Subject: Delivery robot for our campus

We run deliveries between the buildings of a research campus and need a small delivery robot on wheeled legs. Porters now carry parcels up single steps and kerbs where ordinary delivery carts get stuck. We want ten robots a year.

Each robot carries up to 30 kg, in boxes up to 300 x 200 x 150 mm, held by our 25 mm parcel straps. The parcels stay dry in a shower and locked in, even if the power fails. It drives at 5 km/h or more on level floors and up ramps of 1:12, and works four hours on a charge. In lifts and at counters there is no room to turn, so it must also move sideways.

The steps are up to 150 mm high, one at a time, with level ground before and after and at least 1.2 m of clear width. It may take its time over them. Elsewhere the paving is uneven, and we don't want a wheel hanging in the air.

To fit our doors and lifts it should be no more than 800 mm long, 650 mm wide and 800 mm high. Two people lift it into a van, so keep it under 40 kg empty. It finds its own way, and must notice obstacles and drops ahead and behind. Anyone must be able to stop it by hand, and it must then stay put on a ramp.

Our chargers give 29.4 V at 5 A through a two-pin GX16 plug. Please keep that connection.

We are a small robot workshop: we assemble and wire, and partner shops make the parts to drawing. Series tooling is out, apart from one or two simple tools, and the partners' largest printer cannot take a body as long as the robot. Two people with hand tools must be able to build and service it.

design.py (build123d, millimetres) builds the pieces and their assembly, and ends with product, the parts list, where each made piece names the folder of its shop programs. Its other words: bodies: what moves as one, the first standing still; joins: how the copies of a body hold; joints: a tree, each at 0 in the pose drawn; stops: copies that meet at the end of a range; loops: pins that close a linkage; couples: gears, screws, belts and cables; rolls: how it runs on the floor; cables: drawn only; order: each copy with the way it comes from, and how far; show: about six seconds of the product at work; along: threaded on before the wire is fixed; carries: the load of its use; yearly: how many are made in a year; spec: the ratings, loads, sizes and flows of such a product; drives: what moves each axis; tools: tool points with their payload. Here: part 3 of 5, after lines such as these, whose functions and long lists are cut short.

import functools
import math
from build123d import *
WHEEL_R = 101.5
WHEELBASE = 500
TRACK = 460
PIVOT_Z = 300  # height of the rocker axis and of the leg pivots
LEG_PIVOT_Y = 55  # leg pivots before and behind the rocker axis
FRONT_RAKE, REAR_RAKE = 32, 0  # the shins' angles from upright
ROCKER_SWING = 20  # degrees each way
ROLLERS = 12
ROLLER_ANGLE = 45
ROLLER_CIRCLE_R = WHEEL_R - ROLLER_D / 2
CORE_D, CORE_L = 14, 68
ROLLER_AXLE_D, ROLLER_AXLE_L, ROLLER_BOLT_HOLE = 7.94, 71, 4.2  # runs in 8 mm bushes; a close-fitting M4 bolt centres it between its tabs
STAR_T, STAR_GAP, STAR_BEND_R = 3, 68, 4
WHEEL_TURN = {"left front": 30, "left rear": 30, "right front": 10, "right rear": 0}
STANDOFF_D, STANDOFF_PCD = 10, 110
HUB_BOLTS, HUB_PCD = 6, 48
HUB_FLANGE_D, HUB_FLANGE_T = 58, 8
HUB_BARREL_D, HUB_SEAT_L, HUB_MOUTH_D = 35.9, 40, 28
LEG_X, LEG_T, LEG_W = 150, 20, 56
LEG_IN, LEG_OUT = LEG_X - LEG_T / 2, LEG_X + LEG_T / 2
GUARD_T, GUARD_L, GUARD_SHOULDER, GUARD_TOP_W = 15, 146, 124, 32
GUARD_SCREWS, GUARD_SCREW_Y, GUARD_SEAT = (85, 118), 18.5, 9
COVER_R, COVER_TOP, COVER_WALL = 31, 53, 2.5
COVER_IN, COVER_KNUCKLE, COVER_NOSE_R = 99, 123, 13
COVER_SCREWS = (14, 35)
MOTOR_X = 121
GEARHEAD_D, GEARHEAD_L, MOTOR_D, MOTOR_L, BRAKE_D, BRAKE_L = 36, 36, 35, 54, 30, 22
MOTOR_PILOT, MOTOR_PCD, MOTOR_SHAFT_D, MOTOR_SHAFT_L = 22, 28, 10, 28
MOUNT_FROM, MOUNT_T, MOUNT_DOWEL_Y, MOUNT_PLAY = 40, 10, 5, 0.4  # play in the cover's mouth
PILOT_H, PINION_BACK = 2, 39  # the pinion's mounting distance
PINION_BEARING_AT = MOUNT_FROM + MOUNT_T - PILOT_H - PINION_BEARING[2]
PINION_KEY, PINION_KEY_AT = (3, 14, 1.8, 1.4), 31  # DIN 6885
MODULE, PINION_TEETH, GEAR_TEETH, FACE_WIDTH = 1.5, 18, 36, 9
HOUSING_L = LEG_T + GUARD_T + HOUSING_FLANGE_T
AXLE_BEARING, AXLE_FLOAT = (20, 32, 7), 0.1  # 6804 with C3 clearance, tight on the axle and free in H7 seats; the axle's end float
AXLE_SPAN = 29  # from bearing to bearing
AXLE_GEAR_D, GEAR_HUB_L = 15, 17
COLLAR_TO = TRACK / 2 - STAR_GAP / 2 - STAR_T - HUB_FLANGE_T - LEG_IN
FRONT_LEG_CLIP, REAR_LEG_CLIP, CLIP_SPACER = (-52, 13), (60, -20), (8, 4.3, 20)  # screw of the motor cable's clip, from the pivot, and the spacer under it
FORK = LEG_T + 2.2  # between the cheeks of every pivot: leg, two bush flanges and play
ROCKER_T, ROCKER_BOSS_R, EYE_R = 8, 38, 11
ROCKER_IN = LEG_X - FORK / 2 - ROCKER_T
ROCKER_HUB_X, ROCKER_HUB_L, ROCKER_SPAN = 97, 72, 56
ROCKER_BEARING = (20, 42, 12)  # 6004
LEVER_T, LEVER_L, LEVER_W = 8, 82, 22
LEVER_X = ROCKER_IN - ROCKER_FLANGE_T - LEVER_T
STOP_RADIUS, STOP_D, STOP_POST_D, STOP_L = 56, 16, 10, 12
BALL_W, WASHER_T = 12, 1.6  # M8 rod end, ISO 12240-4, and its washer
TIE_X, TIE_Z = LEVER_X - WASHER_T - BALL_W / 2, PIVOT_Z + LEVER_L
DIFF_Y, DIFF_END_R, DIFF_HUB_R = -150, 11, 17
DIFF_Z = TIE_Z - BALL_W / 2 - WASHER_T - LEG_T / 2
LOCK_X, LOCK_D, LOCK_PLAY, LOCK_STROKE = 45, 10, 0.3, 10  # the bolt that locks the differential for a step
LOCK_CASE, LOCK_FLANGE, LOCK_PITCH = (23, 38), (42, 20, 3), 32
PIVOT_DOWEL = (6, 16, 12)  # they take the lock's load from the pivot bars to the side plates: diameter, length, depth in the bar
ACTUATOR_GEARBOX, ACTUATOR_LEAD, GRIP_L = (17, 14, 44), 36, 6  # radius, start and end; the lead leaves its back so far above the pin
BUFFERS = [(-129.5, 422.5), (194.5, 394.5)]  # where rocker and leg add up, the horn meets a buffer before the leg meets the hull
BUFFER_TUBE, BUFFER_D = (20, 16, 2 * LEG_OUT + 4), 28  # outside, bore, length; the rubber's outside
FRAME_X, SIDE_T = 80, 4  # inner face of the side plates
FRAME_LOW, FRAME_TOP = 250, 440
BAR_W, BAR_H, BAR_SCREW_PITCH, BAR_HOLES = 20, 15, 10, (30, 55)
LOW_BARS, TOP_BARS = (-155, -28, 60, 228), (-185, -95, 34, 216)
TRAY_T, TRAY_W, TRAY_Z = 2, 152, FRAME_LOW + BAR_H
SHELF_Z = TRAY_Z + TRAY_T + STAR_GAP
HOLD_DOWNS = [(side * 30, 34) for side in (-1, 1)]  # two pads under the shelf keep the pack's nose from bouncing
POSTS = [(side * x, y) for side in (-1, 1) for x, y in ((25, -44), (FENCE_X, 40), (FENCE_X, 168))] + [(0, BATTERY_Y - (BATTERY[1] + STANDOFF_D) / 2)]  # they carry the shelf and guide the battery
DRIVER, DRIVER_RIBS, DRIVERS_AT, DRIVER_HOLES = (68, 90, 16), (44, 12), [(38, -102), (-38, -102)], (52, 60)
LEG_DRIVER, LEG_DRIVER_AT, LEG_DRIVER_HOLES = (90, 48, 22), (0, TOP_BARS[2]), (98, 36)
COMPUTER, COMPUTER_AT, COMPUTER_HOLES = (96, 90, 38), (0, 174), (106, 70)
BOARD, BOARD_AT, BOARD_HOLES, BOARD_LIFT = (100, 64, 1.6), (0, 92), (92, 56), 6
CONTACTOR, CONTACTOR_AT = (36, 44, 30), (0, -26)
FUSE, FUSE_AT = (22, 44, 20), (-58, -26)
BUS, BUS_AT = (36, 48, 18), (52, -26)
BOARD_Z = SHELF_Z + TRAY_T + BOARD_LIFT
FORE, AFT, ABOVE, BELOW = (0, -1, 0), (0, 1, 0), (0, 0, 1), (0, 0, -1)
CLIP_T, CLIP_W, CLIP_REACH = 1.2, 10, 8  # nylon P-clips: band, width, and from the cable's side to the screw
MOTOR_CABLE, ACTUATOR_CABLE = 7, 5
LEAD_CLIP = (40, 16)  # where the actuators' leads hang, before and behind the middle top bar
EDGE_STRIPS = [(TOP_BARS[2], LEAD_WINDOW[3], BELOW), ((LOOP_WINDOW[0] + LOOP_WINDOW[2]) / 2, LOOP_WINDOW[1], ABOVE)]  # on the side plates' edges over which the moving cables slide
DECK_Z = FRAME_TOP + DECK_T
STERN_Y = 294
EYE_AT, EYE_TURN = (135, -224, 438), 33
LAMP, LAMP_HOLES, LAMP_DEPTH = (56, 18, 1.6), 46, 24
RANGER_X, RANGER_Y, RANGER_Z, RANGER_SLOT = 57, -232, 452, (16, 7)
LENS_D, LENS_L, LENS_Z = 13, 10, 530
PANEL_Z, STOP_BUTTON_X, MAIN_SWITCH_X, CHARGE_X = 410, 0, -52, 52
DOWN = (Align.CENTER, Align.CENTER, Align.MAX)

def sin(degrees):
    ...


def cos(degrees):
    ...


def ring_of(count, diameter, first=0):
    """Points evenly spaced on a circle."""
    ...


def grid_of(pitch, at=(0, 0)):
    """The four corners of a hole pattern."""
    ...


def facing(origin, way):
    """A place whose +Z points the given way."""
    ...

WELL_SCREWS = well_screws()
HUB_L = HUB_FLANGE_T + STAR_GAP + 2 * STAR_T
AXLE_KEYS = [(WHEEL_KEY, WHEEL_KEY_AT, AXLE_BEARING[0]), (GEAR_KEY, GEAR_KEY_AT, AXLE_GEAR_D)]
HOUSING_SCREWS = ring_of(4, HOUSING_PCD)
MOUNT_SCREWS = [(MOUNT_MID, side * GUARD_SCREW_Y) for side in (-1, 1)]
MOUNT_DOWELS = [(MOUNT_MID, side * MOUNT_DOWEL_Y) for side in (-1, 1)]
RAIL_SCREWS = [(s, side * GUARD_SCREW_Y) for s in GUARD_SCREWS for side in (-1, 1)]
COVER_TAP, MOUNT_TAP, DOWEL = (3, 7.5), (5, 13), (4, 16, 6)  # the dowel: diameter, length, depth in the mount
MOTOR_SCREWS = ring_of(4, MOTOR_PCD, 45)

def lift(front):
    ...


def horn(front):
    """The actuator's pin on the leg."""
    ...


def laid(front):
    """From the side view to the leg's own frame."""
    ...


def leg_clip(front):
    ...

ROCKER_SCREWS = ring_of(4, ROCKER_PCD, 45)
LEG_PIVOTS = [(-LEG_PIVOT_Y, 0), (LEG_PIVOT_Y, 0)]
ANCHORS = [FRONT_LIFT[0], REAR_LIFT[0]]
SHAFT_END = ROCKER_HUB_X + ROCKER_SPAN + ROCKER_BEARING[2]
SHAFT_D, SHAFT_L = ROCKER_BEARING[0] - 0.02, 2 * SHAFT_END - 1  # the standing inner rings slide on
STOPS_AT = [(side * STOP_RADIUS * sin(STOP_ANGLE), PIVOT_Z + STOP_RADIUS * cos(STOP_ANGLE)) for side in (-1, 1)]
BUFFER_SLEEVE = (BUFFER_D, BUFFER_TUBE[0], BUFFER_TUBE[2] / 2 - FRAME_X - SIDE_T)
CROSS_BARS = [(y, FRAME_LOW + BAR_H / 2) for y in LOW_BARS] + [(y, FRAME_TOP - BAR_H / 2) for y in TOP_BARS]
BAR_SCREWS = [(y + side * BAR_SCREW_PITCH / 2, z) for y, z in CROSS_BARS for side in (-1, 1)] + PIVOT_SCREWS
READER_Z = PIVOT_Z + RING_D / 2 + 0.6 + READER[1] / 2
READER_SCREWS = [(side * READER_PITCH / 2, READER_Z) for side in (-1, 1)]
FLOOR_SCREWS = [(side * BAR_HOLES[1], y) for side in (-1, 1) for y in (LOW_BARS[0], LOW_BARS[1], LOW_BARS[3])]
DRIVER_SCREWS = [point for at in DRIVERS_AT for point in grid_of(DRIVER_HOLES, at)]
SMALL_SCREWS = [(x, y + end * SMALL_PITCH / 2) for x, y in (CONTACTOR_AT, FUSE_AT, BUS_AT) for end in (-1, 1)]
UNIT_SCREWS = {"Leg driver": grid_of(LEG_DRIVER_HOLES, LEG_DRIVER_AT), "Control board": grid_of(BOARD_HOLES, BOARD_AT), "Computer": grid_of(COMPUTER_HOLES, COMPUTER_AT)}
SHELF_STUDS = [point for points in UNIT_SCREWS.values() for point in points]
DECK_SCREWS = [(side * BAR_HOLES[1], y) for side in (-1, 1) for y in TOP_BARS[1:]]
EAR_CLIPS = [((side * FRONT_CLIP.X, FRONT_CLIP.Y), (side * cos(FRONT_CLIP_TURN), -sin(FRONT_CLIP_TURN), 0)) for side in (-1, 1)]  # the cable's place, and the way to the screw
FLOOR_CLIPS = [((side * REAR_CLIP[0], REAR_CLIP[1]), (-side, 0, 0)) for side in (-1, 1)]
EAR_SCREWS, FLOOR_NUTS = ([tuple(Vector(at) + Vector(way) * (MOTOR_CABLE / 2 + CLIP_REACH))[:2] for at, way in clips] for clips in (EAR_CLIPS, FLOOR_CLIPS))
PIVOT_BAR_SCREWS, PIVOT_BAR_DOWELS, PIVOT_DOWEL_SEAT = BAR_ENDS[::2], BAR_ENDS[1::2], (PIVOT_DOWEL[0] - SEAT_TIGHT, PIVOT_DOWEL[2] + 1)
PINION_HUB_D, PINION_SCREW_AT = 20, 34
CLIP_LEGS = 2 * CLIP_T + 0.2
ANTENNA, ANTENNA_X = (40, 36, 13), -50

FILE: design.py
def make_ranger():
    with BuildPart() as ranger:
        Box(*RANGER_SLOT, 11, align=DOWN)
        with Locations((0, 0, -11)):
            Box(RANGER_SLOT[0] + 2, RANGER_SLOT[1] + 4, 10, align=DOWN)
    return ranger.part


def make_camera():
    with BuildPart() as camera:
        Cylinder(LENS_D / 2, LENS_L, align=DOWN)
        chamfer(camera.edges().group_by(Axis.Z)[-1], 1)
        with Locations((0, 0, -LENS_L)):
            Box(22, 22, 8, align=DOWN)
    return camera.part


# ---------------------------------------------------------------- Rod end M8, ISO 12240-4
ROD_END_FEMALE_D = 8  # bore in the ball (H7)
ROD_END_FEMALE_TH = 8  # thread
ROD_END_FEMALE_B = 12  # ball width
ROD_END_FEMALE_C = 9  # eye width
ROD_END_FEMALE_HEAD = 22  # eye diameter
ROD_END_FEMALE_BALL = 15.88  # ball diameter
ROD_END_FEMALE_H = 36  # ball's centre to the end of the shank
ROD_END_FEMALE_TL = 16  # thread length
ROD_END_FEMALE_NECK = 12.5  # shank diameter
ROD_END_FEMALE_AF = 14  # hexagon across flats
ROD_END_FEMALE_HEX = 5  # hexagon length


def make_rod_end_female_body():
    with BuildPart() as body:
        with Locations(Location((0, 0, 0), (90, 0, 0))):
            Cylinder(ROD_END_FEMALE_HEAD / 2, ROD_END_FEMALE_C)
        fillet(body.edges().filter_by(GeomType.CIRCLE), ROD_END_FEMALE_C * 0.15)
        with Locations((0, 0, -ROD_END_FEMALE_H)):
            Cylinder(ROD_END_FEMALE_NECK / 2, ROD_END_FEMALE_H - ROD_END_FEMALE_BALL / 4 - ROD_END_FEMALE_HEAD / 4, align=(Align.CENTER, Align.CENTER, Align.MIN))
        with BuildSketch(Plane.XY.offset(-ROD_END_FEMALE_H)):
            RegularPolygon(ROD_END_FEMALE_AF / 2, 6, major_radius=False)
        extrude(amount=ROD_END_FEMALE_HEX)
        with Locations((0, 0, -ROD_END_FEMALE_H)):
            Cylinder(ROD_END_FEMALE_TH / 2, ROD_END_FEMALE_TL, align=(Align.CENTER, Align.CENTER, Align.MIN), mode=Mode.SUBTRACT)  # tapped
        with Locations(Location((0, ROD_END_FEMALE_C / 2, 0), (90, 0, 0)), Location((0, -ROD_END_FEMALE_C / 2, 0), (90, 0, 0))):
            Cylinder(ROD_END_FEMALE_BALL * 0.35 + ROD_END_FEMALE_HEAD * 0.15, ROD_END_FEMALE_C * 0.1, mode=Mode.SUBTRACT)  # the race lies a little below the eye's faces
        Sphere(ROD_END_FEMALE_BALL / 2 + 0.03, mode=Mode.SUBTRACT)
    return body.part


def make_rod_end_female_ball():
    with BuildPart() as ball:
        Sphere(ROD_END_FEMALE_BALL / 2)
        Box(ROD_END_FEMALE_BALL, ROD_END_FEMALE_B, ROD_END_FEMALE_BALL, mode=Mode.INTERSECT)
        with Locations(Location((0, 0, 0), (90, 0, 0))):
            Cylinder(ROD_END_FEMALE_D / 2, ROD_END_FEMALE_B, mode=Mode.SUBTRACT)
    return ball.part


# ---------------------------------------------------------------- Shoulder screw, ISO 7379 with a low head, which clears the bow's skirt
SHOULDER_SCREW_D = 10  # shoulder diameter, h8
SHOULDER_SCREW_L = 30  # shoulder length, +0.25 / 0
SHOULDER_SCREW_M = 8  # thread, major diameter
SHOULDER_SCREW_PITCH = 1.25  # thread pitch
SHOULDER_SCREW_B = 13  # thread length below the shoulder, neck included
SHOULDER_SCREW_NECK = 6.25  # neck diameter between thread and shoulder
SHOULDER_SCREW_NECKW = 2.8  # neck length, without thread
SHOULDER_SCREW_RELIEF = 2  # grinding relief under the head, where the shoulder doesn't guide
SHOULDER_SCREW_HEAD = 16  # head diameter
SHOULDER_SCREW_K = 3  # head height
SHOULDER_SCREW_HEX = 5  # hexagon socket, across flats
SHOULDER_SCREW_SOCKET = 3  # socket depth


def make_shoulder_screw_screw():
    down = (Align.CENTER, Align.CENTER, Align.MAX)
    with BuildPart() as screw:
        with Locations((0, 0, SHOULDER_SCREW_L + SHOULDER_SCREW_K)):
            Cylinder(SHOULDER_SCREW_HEAD / 2, SHOULDER_SCREW_K, align=down)
        chamfer(screw.edges().group_by(Axis.Z)[-1], 0.04 * SHOULDER_SCREW_HEAD)
        with BuildSketch(Plane.XY.offset(SHOULDER_SCREW_L + SHOULDER_SCREW_K)):
            RegularPolygon(SHOULDER_SCREW_HEX / 2, 6, major_radius=False)
        extrude(amount=-SHOULDER_SCREW_SOCKET, mode=Mode.SUBTRACT)
        with Locations((0, 0, SHOULDER_SCREW_L)):
            Cylinder(0.47 * SHOULDER_SCREW_D, SHOULDER_SCREW_RELIEF, align=down)
        with Locations((0, 0, SHOULDER_SCREW_L - SHOULDER_SCREW_RELIEF)):
            Cylinder(SHOULDER_SCREW_D / 2, SHOULDER_SCREW_L - SHOULDER_SCREW_RELIEF, align=down)  # the ground shoulder
        chamfer(screw.edges().group_by(Axis.Z)[0], 0.03 * SHOULDER_SCREW_D)
        Cylinder(SHOULDER_SCREW_NECK / 2, SHOULDER_SCREW_NECKW, align=down)
        with Locations((0, 0, -SHOULDER_SCREW_NECKW)):
            Cylinder(SHOULDER_SCREW_M / 2, SHOULDER_SCREW_B - SHOULDER_SCREW_NECKW, align=down)  # the thread, at its major diameter
        chamfer(screw.edges().group_by(Axis.Z)[0], 0.6 * SHOULDER_SCREW_PITCH)
    return screw.part


# ---------------------------------------------------------------- Stop button
EMERGENCY_STOP_D = 16  # threaded body in the hole
EMERGENCY_STOP_COLLAR = 20  # collar diameter
EMERGENCY_STOP_COLLAR_H = 5  # collar height
EMERGENCY_STOP_HEAD = 30  # mushroom head diameter
EMERGENCY_STOP_HEAD_H = 14  # head height
EMERGENCY_STOP_RISE = 27  # head's top above the panel, without a key
EMERGENCY_STOP_TRAVEL = 4  # travel to the latch
EMERGENCY_STOP_KEY_D = 0  # lock barrel in the head, 0 for twist release
EMERGENCY_STOP_PANEL = 2  # panel thickness that it is drawn for
EMERGENCY_STOP_MAX_PANEL = 3.5  # thickest panel
EMERGENCY_STOP_NUT = 20  # fixing ring diameter
EMERGENCY_STOP_NUT_H = 4  # fixing ring height
EMERGENCY_STOP_DEEP = 28  # depth behind the panel's front, without solder tabs
EMERGENCY_STOP_BLOCK_W = 8.8  # width of one contact block
EMERGENCY_STOP_BLOCK_L = 17.8  # length of the contact blocks
EMERGENCY_STOP_BLOCKS = 2  # contact blocks side by side
EMERGENCY_STOP_SCREW = 0  # head of a terminal screw, turned from behind (0: solder tabs)
EMERGENCY_STOP_TERM_W = 2.8  # solder tab's width (0: screw terminals)
EMERGENCY_STOP_TERM_T = 0.5  # solder tab's thickness
EMERGENCY_STOP_TERM_L = 6  # solder tab's length


def make_emergency_stop_body():
    with BuildPart() as body:
        Cylinder(EMERGENCY_STOP_COLLAR / 2, EMERGENCY_STOP_COLLAR_H, align=(Align.CENTER, Align.CENTER, Align.MIN))
        fillet(body.edges().group_by(Axis.Z)[-1], 1.2)
        Cylinder(EMERGENCY_STOP_D / 2, EMERGENCY_STOP_MAX_PANEL + EMERGENCY_STOP_NUT_H + 2, rotation=(180, 0, 0), align=(Align.CENTER, Align.CENTER, Align.MIN))
        with Locations((0, 0, EMERGENCY_STOP_COLLAR_H)):
            Cylinder(0.41 * EMERGENCY_STOP_D + 0.15, 2 * EMERGENCY_STOP_TRAVEL + 2, mode=Mode.SUBTRACT)  # the head's stem slides here
    return body.part


def make_emergency_stop_head():
    with BuildPart() as head:
        with Locations((0, 0, EMERGENCY_STOP_RISE - EMERGENCY_STOP_HEAD_H / 2)):
            Cylinder(EMERGENCY_STOP_HEAD / 2, EMERGENCY_STOP_HEAD_H)
        fillet(head.edges().group_by(Axis.Z)[-1], 0.5 * EMERGENCY_STOP_HEAD_H)
        fillet(head.edges().group_by(Axis.Z)[0], 1.5)
        with Locations((0, 0, EMERGENCY_STOP_COLLAR_H - 0.8)):
            Cylinder(0.41 * EMERGENCY_STOP_D, EMERGENCY_STOP_RISE - EMERGENCY_STOP_COLLAR_H - 2, align=(Align.CENTER, Align.CENTER, Align.MIN))
        if EMERGENCY_STOP_KEY_D:
            with Locations((0, 0, EMERGENCY_STOP_RISE - 1)):
                Cylinder(EMERGENCY_STOP_KEY_D / 2, 5, align=(Align.CENTER, Align.CENTER, Align.MIN))
            with Locations((0, 0, EMERGENCY_STOP_RISE + 4)):
                Box(2, 0.55 * EMERGENCY_STOP_KEY_D, 6, mode=Mode.SUBTRACT)  # keyway
        else:
            with BuildSketch(Plane.XY.offset(EMERGENCY_STOP_RISE)):  # arrows that show the way to turn
                for a in (0, 120, 240):
                    SlotArc(CenterArc((0, 0), 0.19 * EMERGENCY_STOP_HEAD, a, 60), 0.035 * EMERGENCY_STOP_HEAD)
                    with Locations(Location((0.19 * EMERGENCY_STOP_HEAD * math.cos(math.radians(a)), 0.19 * EMERGENCY_STOP_HEAD * math.sin(math.radians(a)), 0), (0, 0, a + 30))):
                        RegularPolygon(0.07 * EMERGENCY_STOP_HEAD, 3)
            extrude(amount=-0.7, mode=Mode.SUBTRACT)
    return head.part


def make_emergency_stop_nut():
    with BuildPart() as nut:
        with Locations((0, 0, -EMERGENCY_STOP_PANEL - EMERGENCY_STOP_NUT_H / 2)):
            Cylinder(EMERGENCY_STOP_NUT / 2, EMERGENCY_STOP_NUT_H)
            with PolarLocations(EMERGENCY_STOP_NUT / 2, 12):
                Cylinder(0.05 * EMERGENCY_STOP_NUT, EMERGENCY_STOP_NUT_H, mode=Mode.SUBTRACT)
            Cylinder(EMERGENCY_STOP_D / 2, EMERGENCY_STOP_NUT_H, mode=Mode.SUBTRACT)
    return nut.part


def make_emergency_stop_contacts():
    top = -EMERGENCY_STOP_MAX_PANEL - EMERGENCY_STOP_NUT_H - 2
    with BuildPart() as contacts:
        with Locations((0, 0, top - 3)):
            Box(EMERGENCY_STOP_COLLAR, EMERGENCY_STOP_COLLAR, 6)  # coupling on the body's end
        fillet(contacts.edges().filter_by(Axis.Z), 2)
        with Locations((0, 0, (top - 6 - EMERGENCY_STOP_DEEP) / 2)):
            with GridLocations(EMERGENCY_STOP_BLOCK_W, 0, EMERGENCY_STOP_BLOCKS, 1):
                Box(EMERGENCY_STOP_BLOCK_W - 0.3, EMERGENCY_STOP_BLOCK_L, EMERGENCY_STOP_DEEP + top - 6)
        if EMERGENCY_STOP_SCREW:
            with GridLocations(EMERGENCY_STOP_BLOCK_W, EMERGENCY_STOP_BLOCK_L, EMERGENCY_STOP_BLOCKS, 2):
                with Locations((0, 0, 8 - EMERGENCY_STOP_DEEP)):
                    Box(4.5, 12, 4.5, mode=Mode.SUBTRACT)  # the wire goes in at the block's end
            with GridLocations(EMERGENCY_STOP_BLOCK_W, EMERGENCY_STOP_BLOCK_L - 10, EMERGENCY_STOP_BLOCKS, 2):
                with Locations((0, 0, -EMERGENCY_STOP_DEEP)):
                    Cylinder(EMERGENCY_STOP_SCREW / 2 + 0.5, 6, mode=Mode.SUBTRACT)
                with Locations((0, 0, 2.2 - EMERGENCY_STOP_DEEP)):
                    Cylinder(EMERGENCY_STOP_SCREW / 2, 2.4)  # terminal screw, sunk
                with Locations((0, 0, 1 - EMERGENCY_STOP_DEEP)):
                    Box(EMERGENCY_STOP_SCREW, 1, 1.6, mode=Mode.SUBTRACT)
        else:
            with Locations((0, 0, -EMERGENCY_STOP_DEEP - EMERGENCY_STOP_TERM_L / 2)):
                with GridLocations(EMERGENCY_STOP_BLOCK_W, EMERGENCY_STOP_BLOCK_L - 1.6 * EMERGENCY_STOP_TERM_W, EMERGENCY_STOP_BLOCKS, 2):
                    Box(EMERGENCY_STOP_TERM_W, EMERGENCY_STOP_TERM_T, EMERGENCY_STOP_TERM_L)
    return contacts.part


# ---------------------------------------------------------------- Main switch
PANEL_PUSH_BUTTON_BARREL = 16  # barrel thread, major diameter
PANEL_PUSH_BUTTON_HEAD = 18  # head diameter
PANEL_PUSH_BUTTON_HEAD_H = 2  # head height
PANEL_PUSH_BUTTON_BUTTON = 12  # button diameter
PANEL_PUSH_BUTTON_RAISE = 0.3  # how far the button stands above the head
PANEL_PUSH_BUTTON_TRAVEL = 2.5  # button travel
PANEL_PUSH_BUTTON_THREAD_L = 15  # threaded length behind the panel's front
PANEL_PUSH_BUTTON_DEPTH = 26  # depth behind the panel's front, without the tabs
PANEL_PUSH_BUTTON_TABS = [[-4.0, 0], [0, 0], [4.0, 0]]  # tabs' places, x and y
PANEL_PUSH_BUTTON_TAB_L = 7  # tab length
PANEL_PUSH_BUTTON_NUT = 18  # nut across flats
PANEL_PUSH_BUTTON_PANEL = 2  # panel thickness for which the nut is drawn
PANEL_PUSH_BUTTON_RING = []  # diameter of the light ring, on lit sizes

def make_panel_push_button_body():
    with BuildPart() as body:
        with Locations((0, 0, PANEL_PUSH_BUTTON_HEAD_H / 2)):
            Cylinder(PANEL_PUSH_BUTTON_HEAD / 2, PANEL_PUSH_BUTTON_HEAD_H)
        chamfer(body.edges().sort_by(Axis.Z)[-1], 0.8)
        with Locations((0, 0, -PANEL_PUSH_BUTTON_THREAD_L / 2)):
            Cylinder(PANEL_PUSH_BUTTON_BARREL / 2, PANEL_PUSH_BUTTON_THREAD_L)
        with Locations((0, 0, -PANEL_PUSH_BUTTON_DEPTH / 2)):
            Cylinder(PANEL_PUSH_BUTTON_BARREL / 2 - 1, PANEL_PUSH_BUTTON_DEPTH)  # plastic switch block
        with Locations(*[(x, y, -PANEL_PUSH_BUTTON_DEPTH - PANEL_PUSH_BUTTON_TAB_L / 2) for x, y in PANEL_PUSH_BUTTON_TABS]):
            Box(0.5, 2.2 if PANEL_PUSH_BUTTON_BARREL < 14 else 2.8, PANEL_PUSH_BUTTON_TAB_L)
        with Locations(*[Location((x, y, -PANEL_PUSH_BUTTON_DEPTH - PANEL_PUSH_BUTTON_TAB_L + 2), (0, 90, 0)) for x, y in PANEL_PUSH_BUTTON_TABS]):
            Cylinder(0.6, 1, mode=Mode.SUBTRACT)
        for ring in PANEL_PUSH_BUTTON_RING:  # light ring round the button
            with Locations((0, 0, PANEL_PUSH_BUTTON_HEAD_H)):
                Cylinder(ring / 2, 0.5, mode=Mode.SUBTRACT)
        with Locations((0, 0, PANEL_PUSH_BUTTON_HEAD_H - 2.6 - PANEL_PUSH_BUTTON_TRAVEL)):
            Cylinder(PANEL_PUSH_BUTTON_BUTTON / 2 + 0.1, 9, align=(Align.CENTER, Align.CENTER, Align.MIN), mode=Mode.SUBTRACT)
    return body.part


def make_panel_push_button_button():
    with BuildPart() as button:
        with Locations((0, 0, PANEL_PUSH_BUTTON_HEAD_H - 2.5)):
            Cylinder(PANEL_PUSH_BUTTON_BUTTON / 2, 2.5 + PANEL_PUSH_BUTTON_RAISE, align=(Align.CENTER, Align.CENTER, Align.MIN))
        fillet(button.edges().sort_by(Axis.Z)[-1], 0.25)
    return button.part


def make_panel_push_button_nut():
    with BuildPart() as nut:
        with BuildSketch(Plane.XY.offset(-PANEL_PUSH_BUTTON_PANEL)):
            RegularPolygon(PANEL_PUSH_BUTTON_NUT / 2, 6, major_radius=False)
            Circle(PANEL_PUSH_BUTTON_BARREL / 2 + 0.04, mode=Mode.SUBTRACT)
        extrude(amount=-3)
    return nut.part


# ---------------------------------------------------------------- Charging socket, GX16
CIRCULAR_GX_RING = 2  # pins on the circle
CIRCULAR_GX_MID = 0  # pins in the middle, 0 or 1
CIRCULAR_GX_PC = 7.6  # pins' circle
CIRCULAR_GX_PIND = 2  # pin diameter
CIRCULAR_GX_THREAD = 16  # thread, pitch 1 mm
CIRCULAR_GX_FRONT = 11.5  # from the panel's back to the front end
CIRCULAR_GX_FLANGE = 19  # flange diameter
CIRCULAR_GX_FT = 2.5  # flange thickness
CIRCULAR_GX_REAR = 16  # diameter behind the flange
CIRCULAR_GX_BACK = 7.5  # from the panel's back to the insert's end
CIRCULAR_GX_CUP = 4.5  # length of the solder cups
CIRCULAR_GX_L = 23.5  # length overall
CIRCULAR_GX_INSIDE = 13.2  # bore for the plug
CIRCULAR_GX_NUT = 18  # nut across flats
CIRCULAR_GX_NUTT = 2  # nut thickness


def make_circular_gx_shell():
    with BuildPart() as shell:
        with BuildSketch(Plane.XY.offset(-CIRCULAR_GX_BACK)):
            Circle(CIRCULAR_GX_REAR / 2)
        extrude(amount=CIRCULAR_GX_BACK)
        with BuildSketch(Plane.XY.offset(-CIRCULAR_GX_FT)):
            Circle(CIRCULAR_GX_FLANGE / 2)
        extrude(amount=CIRCULAR_GX_FT)
        with BuildSketch():
            Circle(CIRCULAR_GX_THREAD / 2)
        extrude(amount=CIRCULAR_GX_FRONT)
        chamfer(shell.faces().sort_by(Axis.Z)[-1].edges(), 0.4)
        Cylinder(CIRCULAR_GX_INSIDE / 2, 3 * CIRCULAR_GX_L, mode=Mode.SUBTRACT)
        with Locations((0, CIRCULAR_GX_INSIDE / 2, 0)):  # the slot for the plug's key
            Box(2.2, 1.2, CIRCULAR_GX_FRONT + 1, align=(Align.CENTER, Align.CENTER, Align.MIN), mode=Mode.SUBTRACT)
    return shell.part


def make_circular_gx_insert():
    with BuildPart() as insert:
        with Locations((0, 0, -CIRCULAR_GX_BACK)):
            Cylinder(CIRCULAR_GX_INSIDE / 2 + 0.02, CIRCULAR_GX_BACK + 1, align=(Align.CENTER, Align.CENTER, Align.MIN))
        with PolarLocations(CIRCULAR_GX_PC / 2, CIRCULAR_GX_RING, start_angle=90 + 180 / CIRCULAR_GX_RING):
            Cylinder(CIRCULAR_GX_PIND / 2 + 0.03, 3 * CIRCULAR_GX_L, mode=Mode.SUBTRACT)
        if CIRCULAR_GX_MID:
            Cylinder(CIRCULAR_GX_PIND / 2 + 0.03, 3 * CIRCULAR_GX_L, mode=Mode.SUBTRACT)
    return insert.part


def make_circular_gx_pins():
    with BuildPart() as pins:
        with BuildSketch(Plane.XY.offset(-CIRCULAR_GX_BACK - CIRCULAR_GX_CUP)):
            with PolarLocations(CIRCULAR_GX_PC / 2, CIRCULAR_GX_RING, start_angle=90 + 180 / CIRCULAR_GX_RING):
                Circle(CIRCULAR_GX_PIND / 2)
            if CIRCULAR_GX_MID:
                Circle(CIRCULAR_GX_PIND / 2)
        extrude(amount=CIRCULAR_GX_L - 2)
        chamfer(pins.faces().group_by(Axis.Z)[-1].edges(), 0.2 * CIRCULAR_GX_PIND)
        with BuildSketch(Plane.XY.offset(-CIRCULAR_GX_BACK - CIRCULAR_GX_CUP)):  # hollow ends for the solder
            with PolarLocations(CIRCULAR_GX_PC / 2, CIRCULAR_GX_RING, start_angle=90 + 180 / CIRCULAR_GX_RING):
                Circle(0.32 * CIRCULAR_GX_PIND)
            if CIRCULAR_GX_MID:
                Circle(0.32 * CIRCULAR_GX_PIND)
        extrude(amount=CIRCULAR_GX_CUP - 0.5, mode=Mode.SUBTRACT)
    return pins.part


def make_circular_gx_nut():
    with BuildPart() as nut:
        with BuildSketch(Plane.XY.offset(2)):
            RegularPolygon(CIRCULAR_GX_NUT / 2, 6, major_radius=False)
            Circle(CIRCULAR_GX_THREAD / 2 + 0.04, mode=Mode.SUBTRACT)
        extrude(amount=CIRCULAR_GX_NUTT)
    return nut.part


# ================================================================ where each copy stands, and the order in which it goes in
PLACES, BODIES, ORDER = {}, {"frame": []}, []
JOINS, JOINTS, LOOPS, STOPS, COUPLES, DRIVES, WHEELS = [], [], [], [], [], [], []
SIDES = {"left": 1, "right": -1}
FLIP = Rot(180, 0, 0)


def axis_of(place, local=(0, 0, 1)):
    return [round(v, 6) for v in (place * Pos(local)).position - place.position]


def point_of(place, local=(0, 0, 0)):
    return [round(v, 4) for v in (place * Pos(local)).position]


def copy_of(piece, place, body):
    PLACES.setdefault(piece, []).append(place)
    BODIES.setdefault(body, []).append(f"{piece}-{len(PLACES[piece])}")
    return BODIES[body][-1]


def step(steps, copies, way, travel):
    steps.append({"put": list(copies), "from": list(way), "travel": travel} if steps else {"put": list(copies)})


def fit(steps, piece, places, body, travel=0, way=None):
    """Copies of a piece that go in at one step; they come down their own z unless a way is given."""
    copies = [copy_of(piece, place, body) for place in places]
    step(steps, copies, way or axis_of(places[0]), travel)
    return copies


def fit_screws(steps, kind, size, length, places, body):
    return fit(steps, f"{kind} screw M{size}x{length}", places, body, length + 2)


def fit_clips(steps, cable, places):
    """Each clip is sprung round its cable, then screwed down."""
    fit(steps, f"Cable clip {cable}", places, "frame", 10)
    fit_screws(steps, "Button", 4, 8, on_each(places, (cable / 2 + CLIP_REACH, 0, CLIP_LEGS)), "frame")


def clips_on(clips, z, up=ABOVE):
    return [Plane((*at, z), x_dir=way, z_dir=up).location for at, way in clips]


def on_each(places, point):
    return [place * Pos(point) for place in places]


def fit_group(steps, name, group, way, travel):
    ORDER.append({"group": name, "steps": group})
    step(steps, ["@" + name], way, travel)


def join(how, host, *copies):
    JOINS.extend([copy, host, how] for copy in copies)


def joint(name, kind, on, at, axis, **more):
    JOINTS.append({"name": name, "type": kind, "on": on, "moves": name, "at": list(at), "axis": list(axis), **more})


def on(place, points, z=0, flip=False):
    return [place * Pos(x, y, z) * (FLIP if flip else Pos()) for x, y in points]


def fit_bushes(steps, piece, middle, centres, half, body, host):
    """A flanged bush from each side; middle lies halfway through the host."""
    for flip in (False, True):
        join("press", host, *fit(steps, piece, on(middle, centres, -half if flip else half, flip), body, 10))


def fit_bearing(steps, name, place, way, travel, inner_body, outer_body):
    rings = [copy_of(f"{name} inner ring", place, inner_body), copy_of(f"{name} outer ring", place, outer_body)]
    step(steps, rings, way, travel)
    return rings


def mecanum_wheel(corner, middle, hand):
    """A wheel built aside; middle lies on its centre, with z outward."""
    steps, body, half = [], f"{corner} wheel", STAR_GAP / 2
    plate, out = "Right hand plate" if hand > 0 else "Left hand plate", axis_of(middle)
    hub, = fit(steps, "Wheel hub", [middle * Pos(0, 0, -half - STAR_T - HUB_FLANGE_T)], body)
    fit(steps, plate, [middle * Pos(0, 0, -half) * FLIP], body, HUB_L, out)
    fit(steps, "Hub tube", [middle * Pos(0, 0, -half)], body, HUB_L)
    fit(steps, "Standoff", on(middle, ring_of(HUB_BOLTS, STANDOFF_PCD)), body, 20)
    fit_screws(steps, "Button", 5, 12, on(middle, ring_of(HUB_BOLTS, STANDOFF_PCD), -half - STAR_T, True), body)
    fit(steps, plate, [middle * Pos(0, 0, half)], body, 20)
    fit_screws(steps, "Button", 5, 12, on(middle, ring_of(HUB_BOLTS, STANDOFF_PCD), half + STAR_T), body)
    fit_screws(steps, "Cap", 4, 80, on(middle, ring_of(HUB_BOLTS, HUB_PCD), half + STAR_T), body)
    treads = []
    for k in range(ROLLERS):
        place, roller, group = middle * Rot(0, 0, 360 * k / ROLLERS) * Pos(ROLLER_CIRCLE_R, 0, 0) * Rot(-hand * ROLLER_ANGLE, 0, 0), f"{corner} roller {k + 1}", []
        core, = fit(group, "Roller core", [place], roller)
        tread, = fit(group, "Roller tread", [place], roller, CORE_L + 2)  # moulded onto the primed core, not slid on
        join("overmould", core, tread)
        fit_bushes(group, "Roller bush", place, [(0, 0)], CORE_L / 2, roller, core)
        fit(group, "Roller axle", [place], body, ROLLER_AXLE_L + 2)
        fit_group(steps, roller, group, axis_of(place, (1, 0, 0)), 40)
        outer, inner = (end * Pos(0, 0, ROLLER_AXLE_L / 2 + STAR_T) for end in (place, place * FLIP))
        fit_screws(steps, "Cap", 4, 85, [outer], body)
        fit(steps, "Lock nut M4", [inner], body, 10)
        joint(roller, "hinge", body, point_of(place), axis_of(place))
        treads.append(tread)
    WHEELS.append([body, *treads])
    return steps, hub


def powered_leg(side, front):
    """A leg with its bushes, gear motor, bevel gears, axle, wheel and actuator, built aside."""
    steps, sign, corner = [], SIDES[side], f"{side} {'front' if front else 'rear'}"
    body, wheel, rotor = f"{corner} leg", f"{corner} wheel", f"{corner} motor"
    rake, way = (FRONT_RAKE, -1) if front else (REAR_RAKE, 1)
    pivot = Plane.YZ.location * Pos(way * LEG_PIVOT_Y, PIVOT_Z, sign * LEG_X)
    foot = Plane((0, way * WHEELBASE / 2, WHEEL_R), x_dir=(0, sin(rake), cos(rake)), z_dir=(sign, 0, 0)).location
    spun, motor = foot * Rot(0, 0, WHEEL_TURN[corner]), foot * Plane((0, 0, MOTOR_X), x_dir=(0, 0, 1), z_dir=(1, 0, 0)).location
    out, inward, up, down, radial = (axis_of(place, local) for place, local in ((foot, (0, 0, 1)), (foot, (0, 0, -1)), (foot, (1, 0, 0)), (foot, (-1, 0, 0)), (spun, (1, 0, 0))))
    joint(body, "hinge", f"{side} rocker", point_of(pivot), (1, 0, 0))  # it follows its actuator by 23 degrees up and 24 down, and does not turn all round
    joint(wheel, "hinge", body, point_of(foot, (0, 0, TRACK / 2)), (1, 0, 0))
    joint(rotor, "hinge", body, point_of(motor), up)

    plate, = fit(steps, "Front leg" if front else "Rear leg", [pivot * laid(front).inverse() * Pos(0, 0, -LEG_T / 2)], body)
    fit_bushes(steps, "Leg bush", pivot, [(0, 0)], LEG_T / 2, body, plate)
    fit_bushes(steps, "Link bush", pivot, [horn(front)], LEG_T / 2, body, plate)
    guard, = fit(steps, "Leg guard", [foot * Pos(0, 0, LEG_OUT)], body, 20)
    housing, = fit(steps, "Axle housing", [foot * Pos(0, 0, LEG_IN)], body, HOUSING_L)
    fit_screws(steps, "Countersunk", 4, 30, on(foot, HOUSING_SCREWS, LEG_IN + HOUSING_L), body)
    fit_screws(steps, "Cap", 5, 25, on(foot, RAIL_SCREWS, LEG_OUT + GUARD_SEAT), body)
    join("glue", guard, *fit(steps, "Rub strip", [foot * Pos(0, 0, LEG_OUT)], body, 15))

    outer = fit_bearing(steps, "Axle bearing", foot * Pos(0, 0, LEG_IN + AXLE_SPAN), out, 14, wheel, body)
    seal, = fit(steps, "Axle seal", [foot * Pos(0, 0, LEG_IN + HOUSING_L) * FLIP], body, 6, out)
    axle, = fit(steps, "Axle", [spun * Pos(0, 0, LEG_IN)], wheel, HOUSING_L + GEAR_HUB_L + 2)
    fit(steps, "Axle sleeve", [foot * Pos(0, 0, LEG_IN + AXLE_BEARING[2])], wheel, 50, inward)
    inner = fit_bearing(steps, "Axle bearing", foot * Pos(0, 0, LEG_IN), inward, 26, wheel, body)
    join("press", axle, inner[0], outer[0])
    join("press", housing, seal)
    for piece, ((_, _, depth, _), z, diameter) in zip(("Wheel key", "Gear key"), AXLE_KEYS):
        fit(steps, piece, [spun * Plane((diameter / 2 - depth, 0, LEG_IN + z), x_dir=(0, 0, 1), z_dir=(1, 0, 0)).location], wheel, 6, radial)
    gear, = fit(steps, "Bevel gear", [spun * Pos(0, 0, MOTOR_X)], wheel, 20, inward)
    fit(steps, "Washer M6 large", [foot * Pos(0, 0, LEG_IN - GEAR_HUB_L) * FLIP], wheel, 5)
    fit_screws(steps, "Button", 6, 12, [foot * Pos(0, 0, LEG_IN - GEAR_HUB_L - 1.6) * FLIP], wheel)

    drive, face = [], motor * Pos(0, 0, MOUNT_FROM + MOUNT_T)
    mount, = fit(drive, "Motor mount", [motor * Pos(0, 0, MOUNT_FROM)], body)
    join("press", mount, *fit(drive, "Dowel", on(foot, MOUNT_DOWELS, LEG_IN - DOWEL[2]), body, 8))
    rings = fit_bearing(drive, "Pinion bearing", motor * Pos(0, 0, PINION_BEARING_AT), up, MOUNT_T + 2, rotor, body)
    unit = [copy_of("Gearhead", face, body), copy_of("Motor can", face * Pos(0, 0, GEARHEAD_L), body), copy_of("Motor brake", face * Pos(0, 0, GEARHEAD_L + MOTOR_L), body), copy_of("Motor shaft", face, rotor)]
    step(drive, unit, up, MOTOR_SHAFT_L + 2)
    join("press", mount, rings[1])
    join("glue", unit[3], rings[0])  # retaining compound
    fit(drive, "Pinion spacer", [motor * Pos(0, 0, PINION_BACK)], rotor, MOTOR_SHAFT_L, down)
    fit(drive, "Pinion key", [motor * Plane((0, MOTOR_SHAFT_D / 2 - PINION_KEY[2], PINION_KEY_AT), x_dir=(0, 0, 1), z_dir=(0, 1, 0)).location], rotor, 4)
    fit_screws(drive, "Cap", 3, 16, on(motor, MOTOR_SCREWS, MOUNT_FROM, True), body)
    pinion, = fit(drive, "Bevel pinion", [motor], rotor, 20, down)
    fit_screws(drive, "Set", 4, 5, [motor * facing((-PINION_HUB_D / 2 + 0.01, 0, PINION_SCREW_AT), (-1, 0, 0))], rotor)
    fit_group(steps, f"{corner} drive", drive, inward, 50)
    fit_screws(steps, "Cap", 5, 40, on(foot, MOUNT_SCREWS, LEG_OUT + GUARD_SEAT), body)
    fit(steps, "Gear cover", [foot * Pos(0, 0, COVER_IN)], body, 90, down)
    for edge in (-1, 1):
        fit_screws(steps, "Button", 3, 8, [foot * facing((s, edge * COVER_R, LEG_OUT + GUARD_T / 2), (0, edge, 0)) for s in COVER_SCREWS], body)

    rim, hub = mecanum_wheel(corner, spun * Pos(0, 0, TRACK / 2), -sign * way)
    fit_group(steps, wheel, rim, out, 60)
    fit(steps, "Washer M8 large", [foot * Pos(0, 0, LEG_IN + COLLAR_TO + HUB_SEAT_L)], wheel, 50)
    fit(steps, "Button screw M8x16", [foot * Pos(0, 0, LEG_IN + COLLAR_TO + HUB_SEAT_L + 2)], wheel, 62)
    join("snap", hub, *fit(steps, "Hub cap", [spun * Pos(0, 0, TRACK / 2 + STAR_GAP / 2 + STAR_T)], wheel, 18))
    COUPLES.append({"follows": rotor, "drive": wheel, "ratio": -sign * GEAR_TEETH / PINION_TEETH, "between": [pinion, gear]})
    DRIVES.append({"joint": wheel, "by": [unit[0], unit[3]], "rated": 3.8, "peak": 15, "speed": 960, "brake": True})

    seat = Plane((sign * LEG_IN, *point_of(pivot, leg_clip(front))[1:]), x_dir=ABOVE if front else BELOW, z_dir=inward).location
    fit(steps, "Clip spacer", [seat], body, 5)
    fit(steps, f"Cable clip {MOTOR_CABLE}", [seat * Pos(-MOTOR_CABLE / 2 - CLIP_REACH, 0, CLIP_SPACER[2])], body, 10)
    fit_screws(steps, "Button", 4, 35, [seat * Pos(0, 0, CLIP_SPACER[2] + CLIP_LEGS)], body)
    actuator(steps, side, front, point_of(pivot, horn(front)))
    return steps


def actuator(steps, side, front, pin):
    """The actuator between the rocker's tower and the pin on a leg's horn."""
    sign, corner, way = SIDES[side], f"{side} {'front' if front else 'rear'}", -1 if front else 1
    case, rod, ((y, z), dip, length, travel) = f"{corner} actuator", f"{corner} lift", lift(front)
    anchor = Plane((sign * LEG_X, y, PIVOT_Z + z), x_dir=(-way, 0, 0), z_dir=(0, way * cos(dip), -sin(dip))).location
    unit = [copy_of("Actuator case", anchor, case), copy_of("Actuator rod", anchor * Pos(0, 0, length), rod)]
    grip = copy_of("Actuator cord grip", anchor * Pos(0, ACTUATOR_LEAD, ACTUATOR_GEARBOX[1]) * FLIP, case)
    step(steps, [*unit, grip], ABOVE, 50)
    cheek = side_view(LEG_X - FORK / 2 - 4, sign, *pin[1:])
    fit(steps, "Shoulder screw", [cheek * Pos(0, 0, FORK + 8 - SHOULDER_SCREW_L)], rod, 45)
    fit(steps, "Washer M8", [cheek * FLIP], rod, 15)
    fit(steps, "Lock nut M8", [cheek * FLIP * Pos(0, 0, WASHER_T)], rod, 15)
    joint(case, "hinge", f"{side} rocker", point_of(anchor), (1, 0, 0))  # it swings only as far as its loop lets it
    joint(rod, "slide", case, pin, axis_of(anchor), range=list(travel))
    LOOPS.append({"between": [rod, f"{corner} leg"], "at": pin, "axis": [1, 0, 0]})
    DRIVES.append({"joint": rod, "by": unit, "rated": 2500, "peak": 2500, "speed": 4, "brake": True})  # its self-locking screw is the brake


def side_view(x, sign, y=0, z=0):
    """A place in the side view at distance x from the middle, with z outward; for what is round or symmetric."""
    return Plane((sign * x, y, z), x_dir=(0, sign, 0), z_dir=(sign, 0, 0)).location


def flat_in_side_view(x, thickness, sign, z):
    """Where a flat piece lies whose inner face is x from the middle: it is the same way round on both sides."""
    return Plane.YZ.location * Pos(0, z, x if sign > 0 else -x - thickness)


def rocker(side):
    """One side's rocker with both legs. Each pin is gripped by its journal while its inner screw goes in; that screw then holds it for the outer one."""
    steps, sign, body = [], SIDES[side], f"{side} rocker"
    out, inward = (sign, 0, 0), (-sign, 0, 0)
    pivots, anchors = ([(y, PIVOT_Z + z) for y, z in points] for points in (LEG_PIVOTS, ANCHORS))

    def at(x, points=((0, PIVOT_Z),), flip=False):
        return [side_view(x, sign, y, z) * (FLIP if flip else Pos()) for y, z in points]

    joint(body, "hinge", "frame", (sign * LEG_X, 0, PIVOT_Z), (1, 0, 0), range=[-ROCKER_SWING, ROCKER_SWING], holds_by="load")  # the ground moves it
    fit(steps, "Rocker plate", [flat_in_side_view(ROCKER_IN, ROCKER_T, sign, PIVOT_Z)], body)
    fit(steps, "Link pin", at(LEG_X, anchors), body, 10)
    fit_screws(steps, "Flanged", 5, 16, at(ROCKER_IN, anchors, True), body)
    hub, = fit(steps, "Rocker hub", at(ROCKER_HUB_X), body, 45, inward)
    lever, = fit(steps, "Rocker lever", [flat_in_side_view(LEVER_X, LEVER_T, sign, PIVOT_Z)], body, 30, inward)
    fit_screws(steps, "Cap", 5, 25, at(LEVER_X, [(y, PIVOT_Z + z) for y, z in ROCKER_SCREWS], True), body)
    join("glue", hub, *fit(steps, "Encoder ring", at(ROCKER_HUB_X), body, 10, inward))
    inner = fit_bearing(steps, "Rocker bearing", at(ROCKER_HUB_X)[0], inward, 14, "frame", body)
    fit(steps, "Rocker sleeve", at(ROCKER_HUB_X + ROCKER_BEARING[2]), "frame", ROCKER_HUB_L)
    outer = fit_bearing(steps, "Rocker bearing", at(ROCKER_HUB_X + ROCKER_SPAN)[0], out, 18, "frame", body)
    join("press", hub, inner[1], outer[1])
    tie_rod(steps, side)
    fit(steps, "Leg pin", at(LEG_X, pivots), body, 10)
    fit_screws(steps, "Flanged", 8, 16, at(ROCKER_IN, pivots, True), body)
    for front in (True, False):
        fit_group(steps, f"{side} {'front' if front else 'rear'} leg", powered_leg(side, front), out, 80)
    fit(steps, "Rocker plate", [flat_in_side_view(LEG_X + FORK / 2, ROCKER_T, sign, PIVOT_Z)], body, 10, out)
    fit_screws(steps, "Flanged", 8, 16, at(LEG_X + FORK / 2 + ROCKER_T, pivots), body)
    fit_screws(steps, "Flanged", 5, 16, at(LEG_X + FORK / 2 + ROCKER_T, anchors), body)
    return steps, lever


TIE_L = 105


def tie_rod(steps, side):
    """The rod between a rocker's lever and the differential bar; it is bolted to the lever."""
    sign, body, group = SIDES[side], f"{side} tie rod", []
    rear = Plane((sign * TIE_X, 0, TIE_Z), x_dir=(0, 0, 1), z_dir=AFT).location
    front = Plane((sign * TIE_X, DIFF_Y, TIE_Z), x_dir=(1, 0, 0), z_dir=FORE).location
    fit(group, "Tie rod", [facing((sign * TIE_X, DIFF_Y / 2 + TIE_L / 2, TIE_Z), AFT)], body)
    for eye, holder in ((rear, f"{side} rocker"), (front, "differential")):
        fit(group, "Jam nut M8", [eye * Pos(0, 0, -ROD_END_FEMALE_H) * FLIP], body, 22, axis_of(eye))
        step(group, [copy_of("Rod end", eye, body), copy_of("Rod end ball", eye, holder)], axis_of(eye), 18)
    fit(steps, "Washer M8", [side_view(LEVER_X, sign, 0, TIE_Z) * FLIP], f"{side} rocker", 10)
    fit_group(steps, body, group, (-sign, 0, 0), 30)
    fit_screws(steps, "Cap", 8, 35, [side_view(LEVER_X + LEVER_T, sign, 0, TIE_Z)], f"{side} rocker")
    fit(steps, "Lock nut M8", [side_view(TIE_X - BALL_W / 2, sign, 0, TIE_Z) * FLIP], f"{side} rocker", 16)
    joint(body, "ball", f"{side} rocker", point_of(rear), FORE, range={"tilt": [-12, 12], "lean": [-30, 30], "turn": [-12, 12]})
    LOOPS.append({"between": [body, "differential"], "at": point_of(front), "type": "ball"})


def side_plate(sign):
    """A side plate with its edge strips, the rocker's stops and its encoder reader."""
    steps = []
    host, = fit(steps, "Side plate", [flat_in_side_view(FRAME_X, SIDE_T, sign, 0)], "frame")
    for y, z, way in EDGE_STRIPS:
        join("glue", host, *fit(steps, "Edge strip", [Plane((sign * (FRAME_X + SIDE_T / 2), y, z), x_dir=(1, 0, 0), z_dir=way).location], "frame", 10))
    posts = fit(steps, "Stop post", [side_view(FRAME_X + SIDE_T, sign, *point) for point in STOPS_AT], "frame", 10)
    fit_screws(steps, "Button", 6, 16, [side_view(FRAME_X, sign, *point) * FLIP for point in STOPS_AT], "frame")
    rubbers = fit(steps, "Stop rubber", [side_view(LEVER_X + LEVER_T - STOP_L, sign, *point) for point in STOPS_AT], "frame", 15)
    for post, rubber in zip(posts, rubbers):
        join("glue", post, rubber)
    fit(steps, "Encoder reader", [side_view(FRAME_X + SIDE_T, sign, 0, READER_Z)], "frame", 10)
    fit_screws(steps, "Button", 3, 10, [side_view(FRAME_X, sign, *point) * FLIP for point in READER_SCREWS], "frame")
    return steps, rubbers


def pivot_bar(place):
    steps = []
    host, = fit(steps, "Pivot bar", [place], "frame")
    for x, y in PIVOT_BAR_DOWELS:
        join("press", host, *fit(steps, "Pivot dowel", [place * facing((x, y, BAR_H / 2), (x, 0, 0)) * Pos(0, 0, -PIVOT_DOWEL[2])], "frame", PIVOT_DOWEL[1]))
    return steps


def frame():
    """Side plates, cross bars, trays, the differential, both rockers and the electrics between them."""
    steps, level, leftward = [], Pos(), (1, 0, 0)
    floor, floor_top, shelf, shelf_top, pivot, bar, deck, rubbers = [], TRAY_Z + TRAY_T, [], SHELF_Z + TRAY_T, [], [], [], {}
    low_screws = [point for point in BAR_SCREWS if point[1] < FRAME_TOP - BAR_H]
    host, = fit(floor, "Floor tray", [Pos(0, 0, TRAY_Z)], "frame")
    join("press", host, *fit(floor, "Clinch nut", on(level, FLOOR_NUTS, TRAY_Z, True), "frame", 5))
    fit(floor, "Wheel driver", on(level, DRIVERS_AT, floor_top), "frame", 10)
    fit_screws(floor, "Button", 4, 8, on(level, DRIVER_SCREWS, TRAY_Z, True), "frame")
    fit(floor, "Standoff", on(level, POSTS, floor_top + STAR_GAP / 2), "frame", 10)
    fit_screws(floor, "Button", 5, 12, on(level, POSTS, TRAY_Z, True), "frame")
    fit_group(steps, "floor", floor, ABOVE, 0)
    fit(steps, "Cross bar", [Pos(0, y, z - BAR_H / 2) for y, z in CROSS_BARS[:len(LOW_BARS)]], "frame", 20, BELOW)
    fit_screws(steps, "Button", 5, 12, on(level, FLOOR_SCREWS, floor_top), "frame")
    group, rubbers["right"] = side_plate(-1)
    fit_group(steps, "right side plate", group, (-1, 0, 0), 20)

    middle = Pos(0, DIFF_Y, DIFF_Z)
    fit_group(pivot, "lower pivot bar", pivot_bar(middle * Pos(0, 0, -FORK / 2 - BAR_H)), ABOVE, 0)
    fit(pivot, "Leg pin", [middle], "frame", 10)
    fit_screws(pivot, "Flanged", 8, 20, [Pos(0, DIFF_Y, DIFF_Z - FORK / 2 - BAR_H) * FLIP], "frame")
    host, = fit(bar, "Differential bar", [middle * Pos(0, 0, -LEG_T / 2)], "differential")
    fit_bushes(bar, "Leg bush", middle, [(0, 0)], LEG_T / 2, "differential", host)
    fit_group(pivot, "differential bar", bar, ABOVE, 32)
    fit_group(pivot, "upper pivot bar", pivot_bar(middle * FLIP * Pos(0, 0, -FORK / 2 - BAR_H)), ABOVE, 10)
    fit_screws(pivot, "Flanged", 8, 20, [Pos(0, DIFF_Y, DIFF_Z + FORK / 2 + BAR_H)], "frame")
    under = middle * Pos(LOCK_X, 0, -FORK / 2 - BAR_H)
    lock = [copy_of("Lock solenoid", under, "frame"), copy_of("Lock bolt", under, "lock")]
    step(pivot, lock, BELOW, BAR_H + 2)
    fit_screws(pivot, "Cap", 4, 12, on(under, [(side * LOCK_PITCH / 2, 0) for side in (-1, 1)], -LOCK_FLANGE[2], True), "frame")
    fit_group(steps, "differential", pivot, leftward, 60)
    joint("differential", "hinge", "frame", point_of(middle), ABOVE)  # it follows the rockers by 15.5 degrees each way, and does not turn all round
    joint("lock", "slide", "frame", point_of(under), ABOVE, range=[0, LOCK_STROKE], holds_by=lock)  # its spring shoots it into the bar, its coil holds it back as drawn
    fit_screws(steps, "Button", 5, 16, [side_view(FRAME_X + SIDE_T, -1, *point) for point in low_screws], "frame")
    fit(steps, "Cross shaft", [side_view(0, 1, 0, PIVOT_Z)], "frame", SHAFT_L)
    fit(steps, "Shaft tube", [side_view(-FRAME_X, 1, 0, PIVOT_Z)], "frame", SHAFT_L)
    group, rubbers["left"] = side_plate(1)
    fit_group(steps, "left side plate", group, leftward, 100)
    fit_screws(steps, "Button", 5, 16, [side_view(FRAME_X + SIDE_T, 1, *point) for point in low_screws], "frame")

    for side, sign in SIDES.items():
        fit(steps, "Rocker collar", [side_view(FRAME_X + SIDE_T, sign, 0, PIVOT_Z)], "frame", 85)
        fit(steps, "Washer M8", [Pos(sign * TIE_X, DIFF_Y, DIFF_Z + LEG_T / 2)], "differential", 10)
        group, lever = rocker(side)
        fit_group(steps, f"{side} rocker", group, (sign, 0, 0), 100)
        fit(steps, "Washer M8 large", [side_view(SHAFT_END, sign, 0, PIVOT_Z)], "frame", 10)
        fit_screws(steps, "Button", 8, 16, [side_view(SHAFT_END + 2, sign, 0, PIVOT_Z)], "frame")
        fit_screws(steps, "Cap", 8, 30, [Pos(sign * TIE_X, DIFF_Y, TIE_Z + BALL_W / 2)], "differential")
        for angle, rubber in zip((ROCKER_SWING, -ROCKER_SWING), rubbers[side]):
            STOPS.append({"joint": f"{side} rocker", "at": angle, "between": [lever, rubber]})

    fit_clips(steps, MOTOR_CABLE, clips_on(FLOOR_CLIPS, floor_top))
    host, = fit(shelf, "Shelf", [Pos(0, 0, SHELF_Z)], "frame")
    join("press", host, *fit(shelf, "Clinch standoff", on(level, SHELF_STUDS, SHELF_Z), "frame", 14, BELOW))
    for piece, at in (("Contactor", CONTACTOR_AT), ("Fuse block", FUSE_AT), ("Bus block", BUS_AT)):
        fit(shelf, piece, [Pos(*at, shelf_top)], "frame", 10)
    fit_screws(shelf, "Button", 4, 8, on(level, SMALL_SCREWS, SHELF_Z, True), "frame")
    join("glue", host, *fit(shelf, "Floor pad", on(level, HOLD_DOWNS, SHELF_Z), "frame", 5, BELOW))
    fit_group(steps, "shelf", shelf, ABOVE, 110)
    fit_screws(steps, "Button", 5, 12, on(level, POSTS, shelf_top), "frame")
    clip_seat = SHELF_Z - CLIP_SPACER[2]
    fit(steps, "Clip spacer", on(level, EAR_SCREWS, clip_seat), "frame", 15, FORE)
    fit_screws(steps, "Button", 4, 35, on(level, EAR_SCREWS, shelf_top), "frame")
    fit(steps, f"Cable clip {MOTOR_CABLE}", clips_on(EAR_CLIPS, clip_seat, BELOW), "frame", 15)
    fit(steps, "Lock nut M4", on(level, EAR_SCREWS, clip_seat - CLIP_LEGS, True), "frame", 12)
    for piece, at, thickness in (("Leg driver", LEG_DRIVER_AT, 2), ("Control board", BOARD_AT, BOARD[2]), ("Computer", COMPUTER_AT, 2)):
        fit(steps, piece, [Pos(*at, BOARD_Z)], "frame", 100)
        fit_screws(steps, "Button", 3, 8, on(level, UNIT_SCREWS[piece], BOARD_Z + thickness), "frame")
    for point in BUFFERS:
        host, = fit(steps, "Buffer tube", [side_view(-BUFFER_TUBE[2] / 2, 1, *point)], "frame", BUFFER_TUBE[2])
        for sign in SIDES.values():
            join("glue", host, *fit(steps, "Buffer sleeve", [side_view(FRAME_X + SIDE_T, sign, *point)], "frame", BUFFER_SLEEVE[2] + 2))

    fore = fit(steps, "Cross bar", [Pos(0, y, FRAME_TOP - BAR_H) for y in TOP_BARS if y != TOP_BARS[2]], "frame", 20)[0]
    carrier = []
    fit(carrier, "Cross bar", [Pos(0, TOP_BARS[2], FRAME_TOP - BAR_H)], "frame")
    hangers = [Plane((x, TOP_BARS[2] + y, FRAME_TOP - BAR_H), x_dir=(0, -y, 0), z_dir=BELOW).location for x, y in grid_of([2 * size for size in LEAD_CLIP])]
    fit_clips(carrier, ACTUATOR_CABLE, hangers)  # the bar is held above the frame for this, with the actuators' leads drawn up to it
    fit_group(steps, "bar with clips", carrier, ABOVE, 30)
    for sign in SIDES.values():
        fit_screws(steps, "Button", 5, 16, [side_view(FRAME_X + SIDE_T, sign, *point) for point in BAR_SCREWS if point not in low_screws], "frame")
    join("glue", fore, *fit(steps, "Satellite antenna", [Pos(ANTENNA_X, TOP_BARS[0] + 8, FRAME_TOP)], "frame", 10))
    host, = fit(deck, "Cargo deck", [Pos(0, 0, FRAME_TOP)], "frame")
    join("press", host, *fit(deck, "Clinch nut", on(level, WELL_SCREWS, FRAME_TOP, True), "frame", 5))
    fit_group(steps, "deck", deck, ABOVE, 20)
    fit_screws(steps, "Button", 5, 12, on(level, DECK_SCREWS, DECK_Z), "frame")
    return steps


def lamp_place(sign):
    return Plane((sign * EYE_AT[0], *EYE_AT[1:]), x_dir=(cos(EYE_TURN), sign * sin(EYE_TURN), 0), z_dir=(sign * sin(EYE_TURN), -cos(EYE_TURN), 0)).location * Pos(0, 0, -LAMP_DEPTH - LAMP[2])


BUTTONS = {"Stop button head": "stop button", "Main switch button": "main switch"}


def panel_place(x):
    return facing((x, STERN_Y, PANEL_Z), (0, 1, 0))
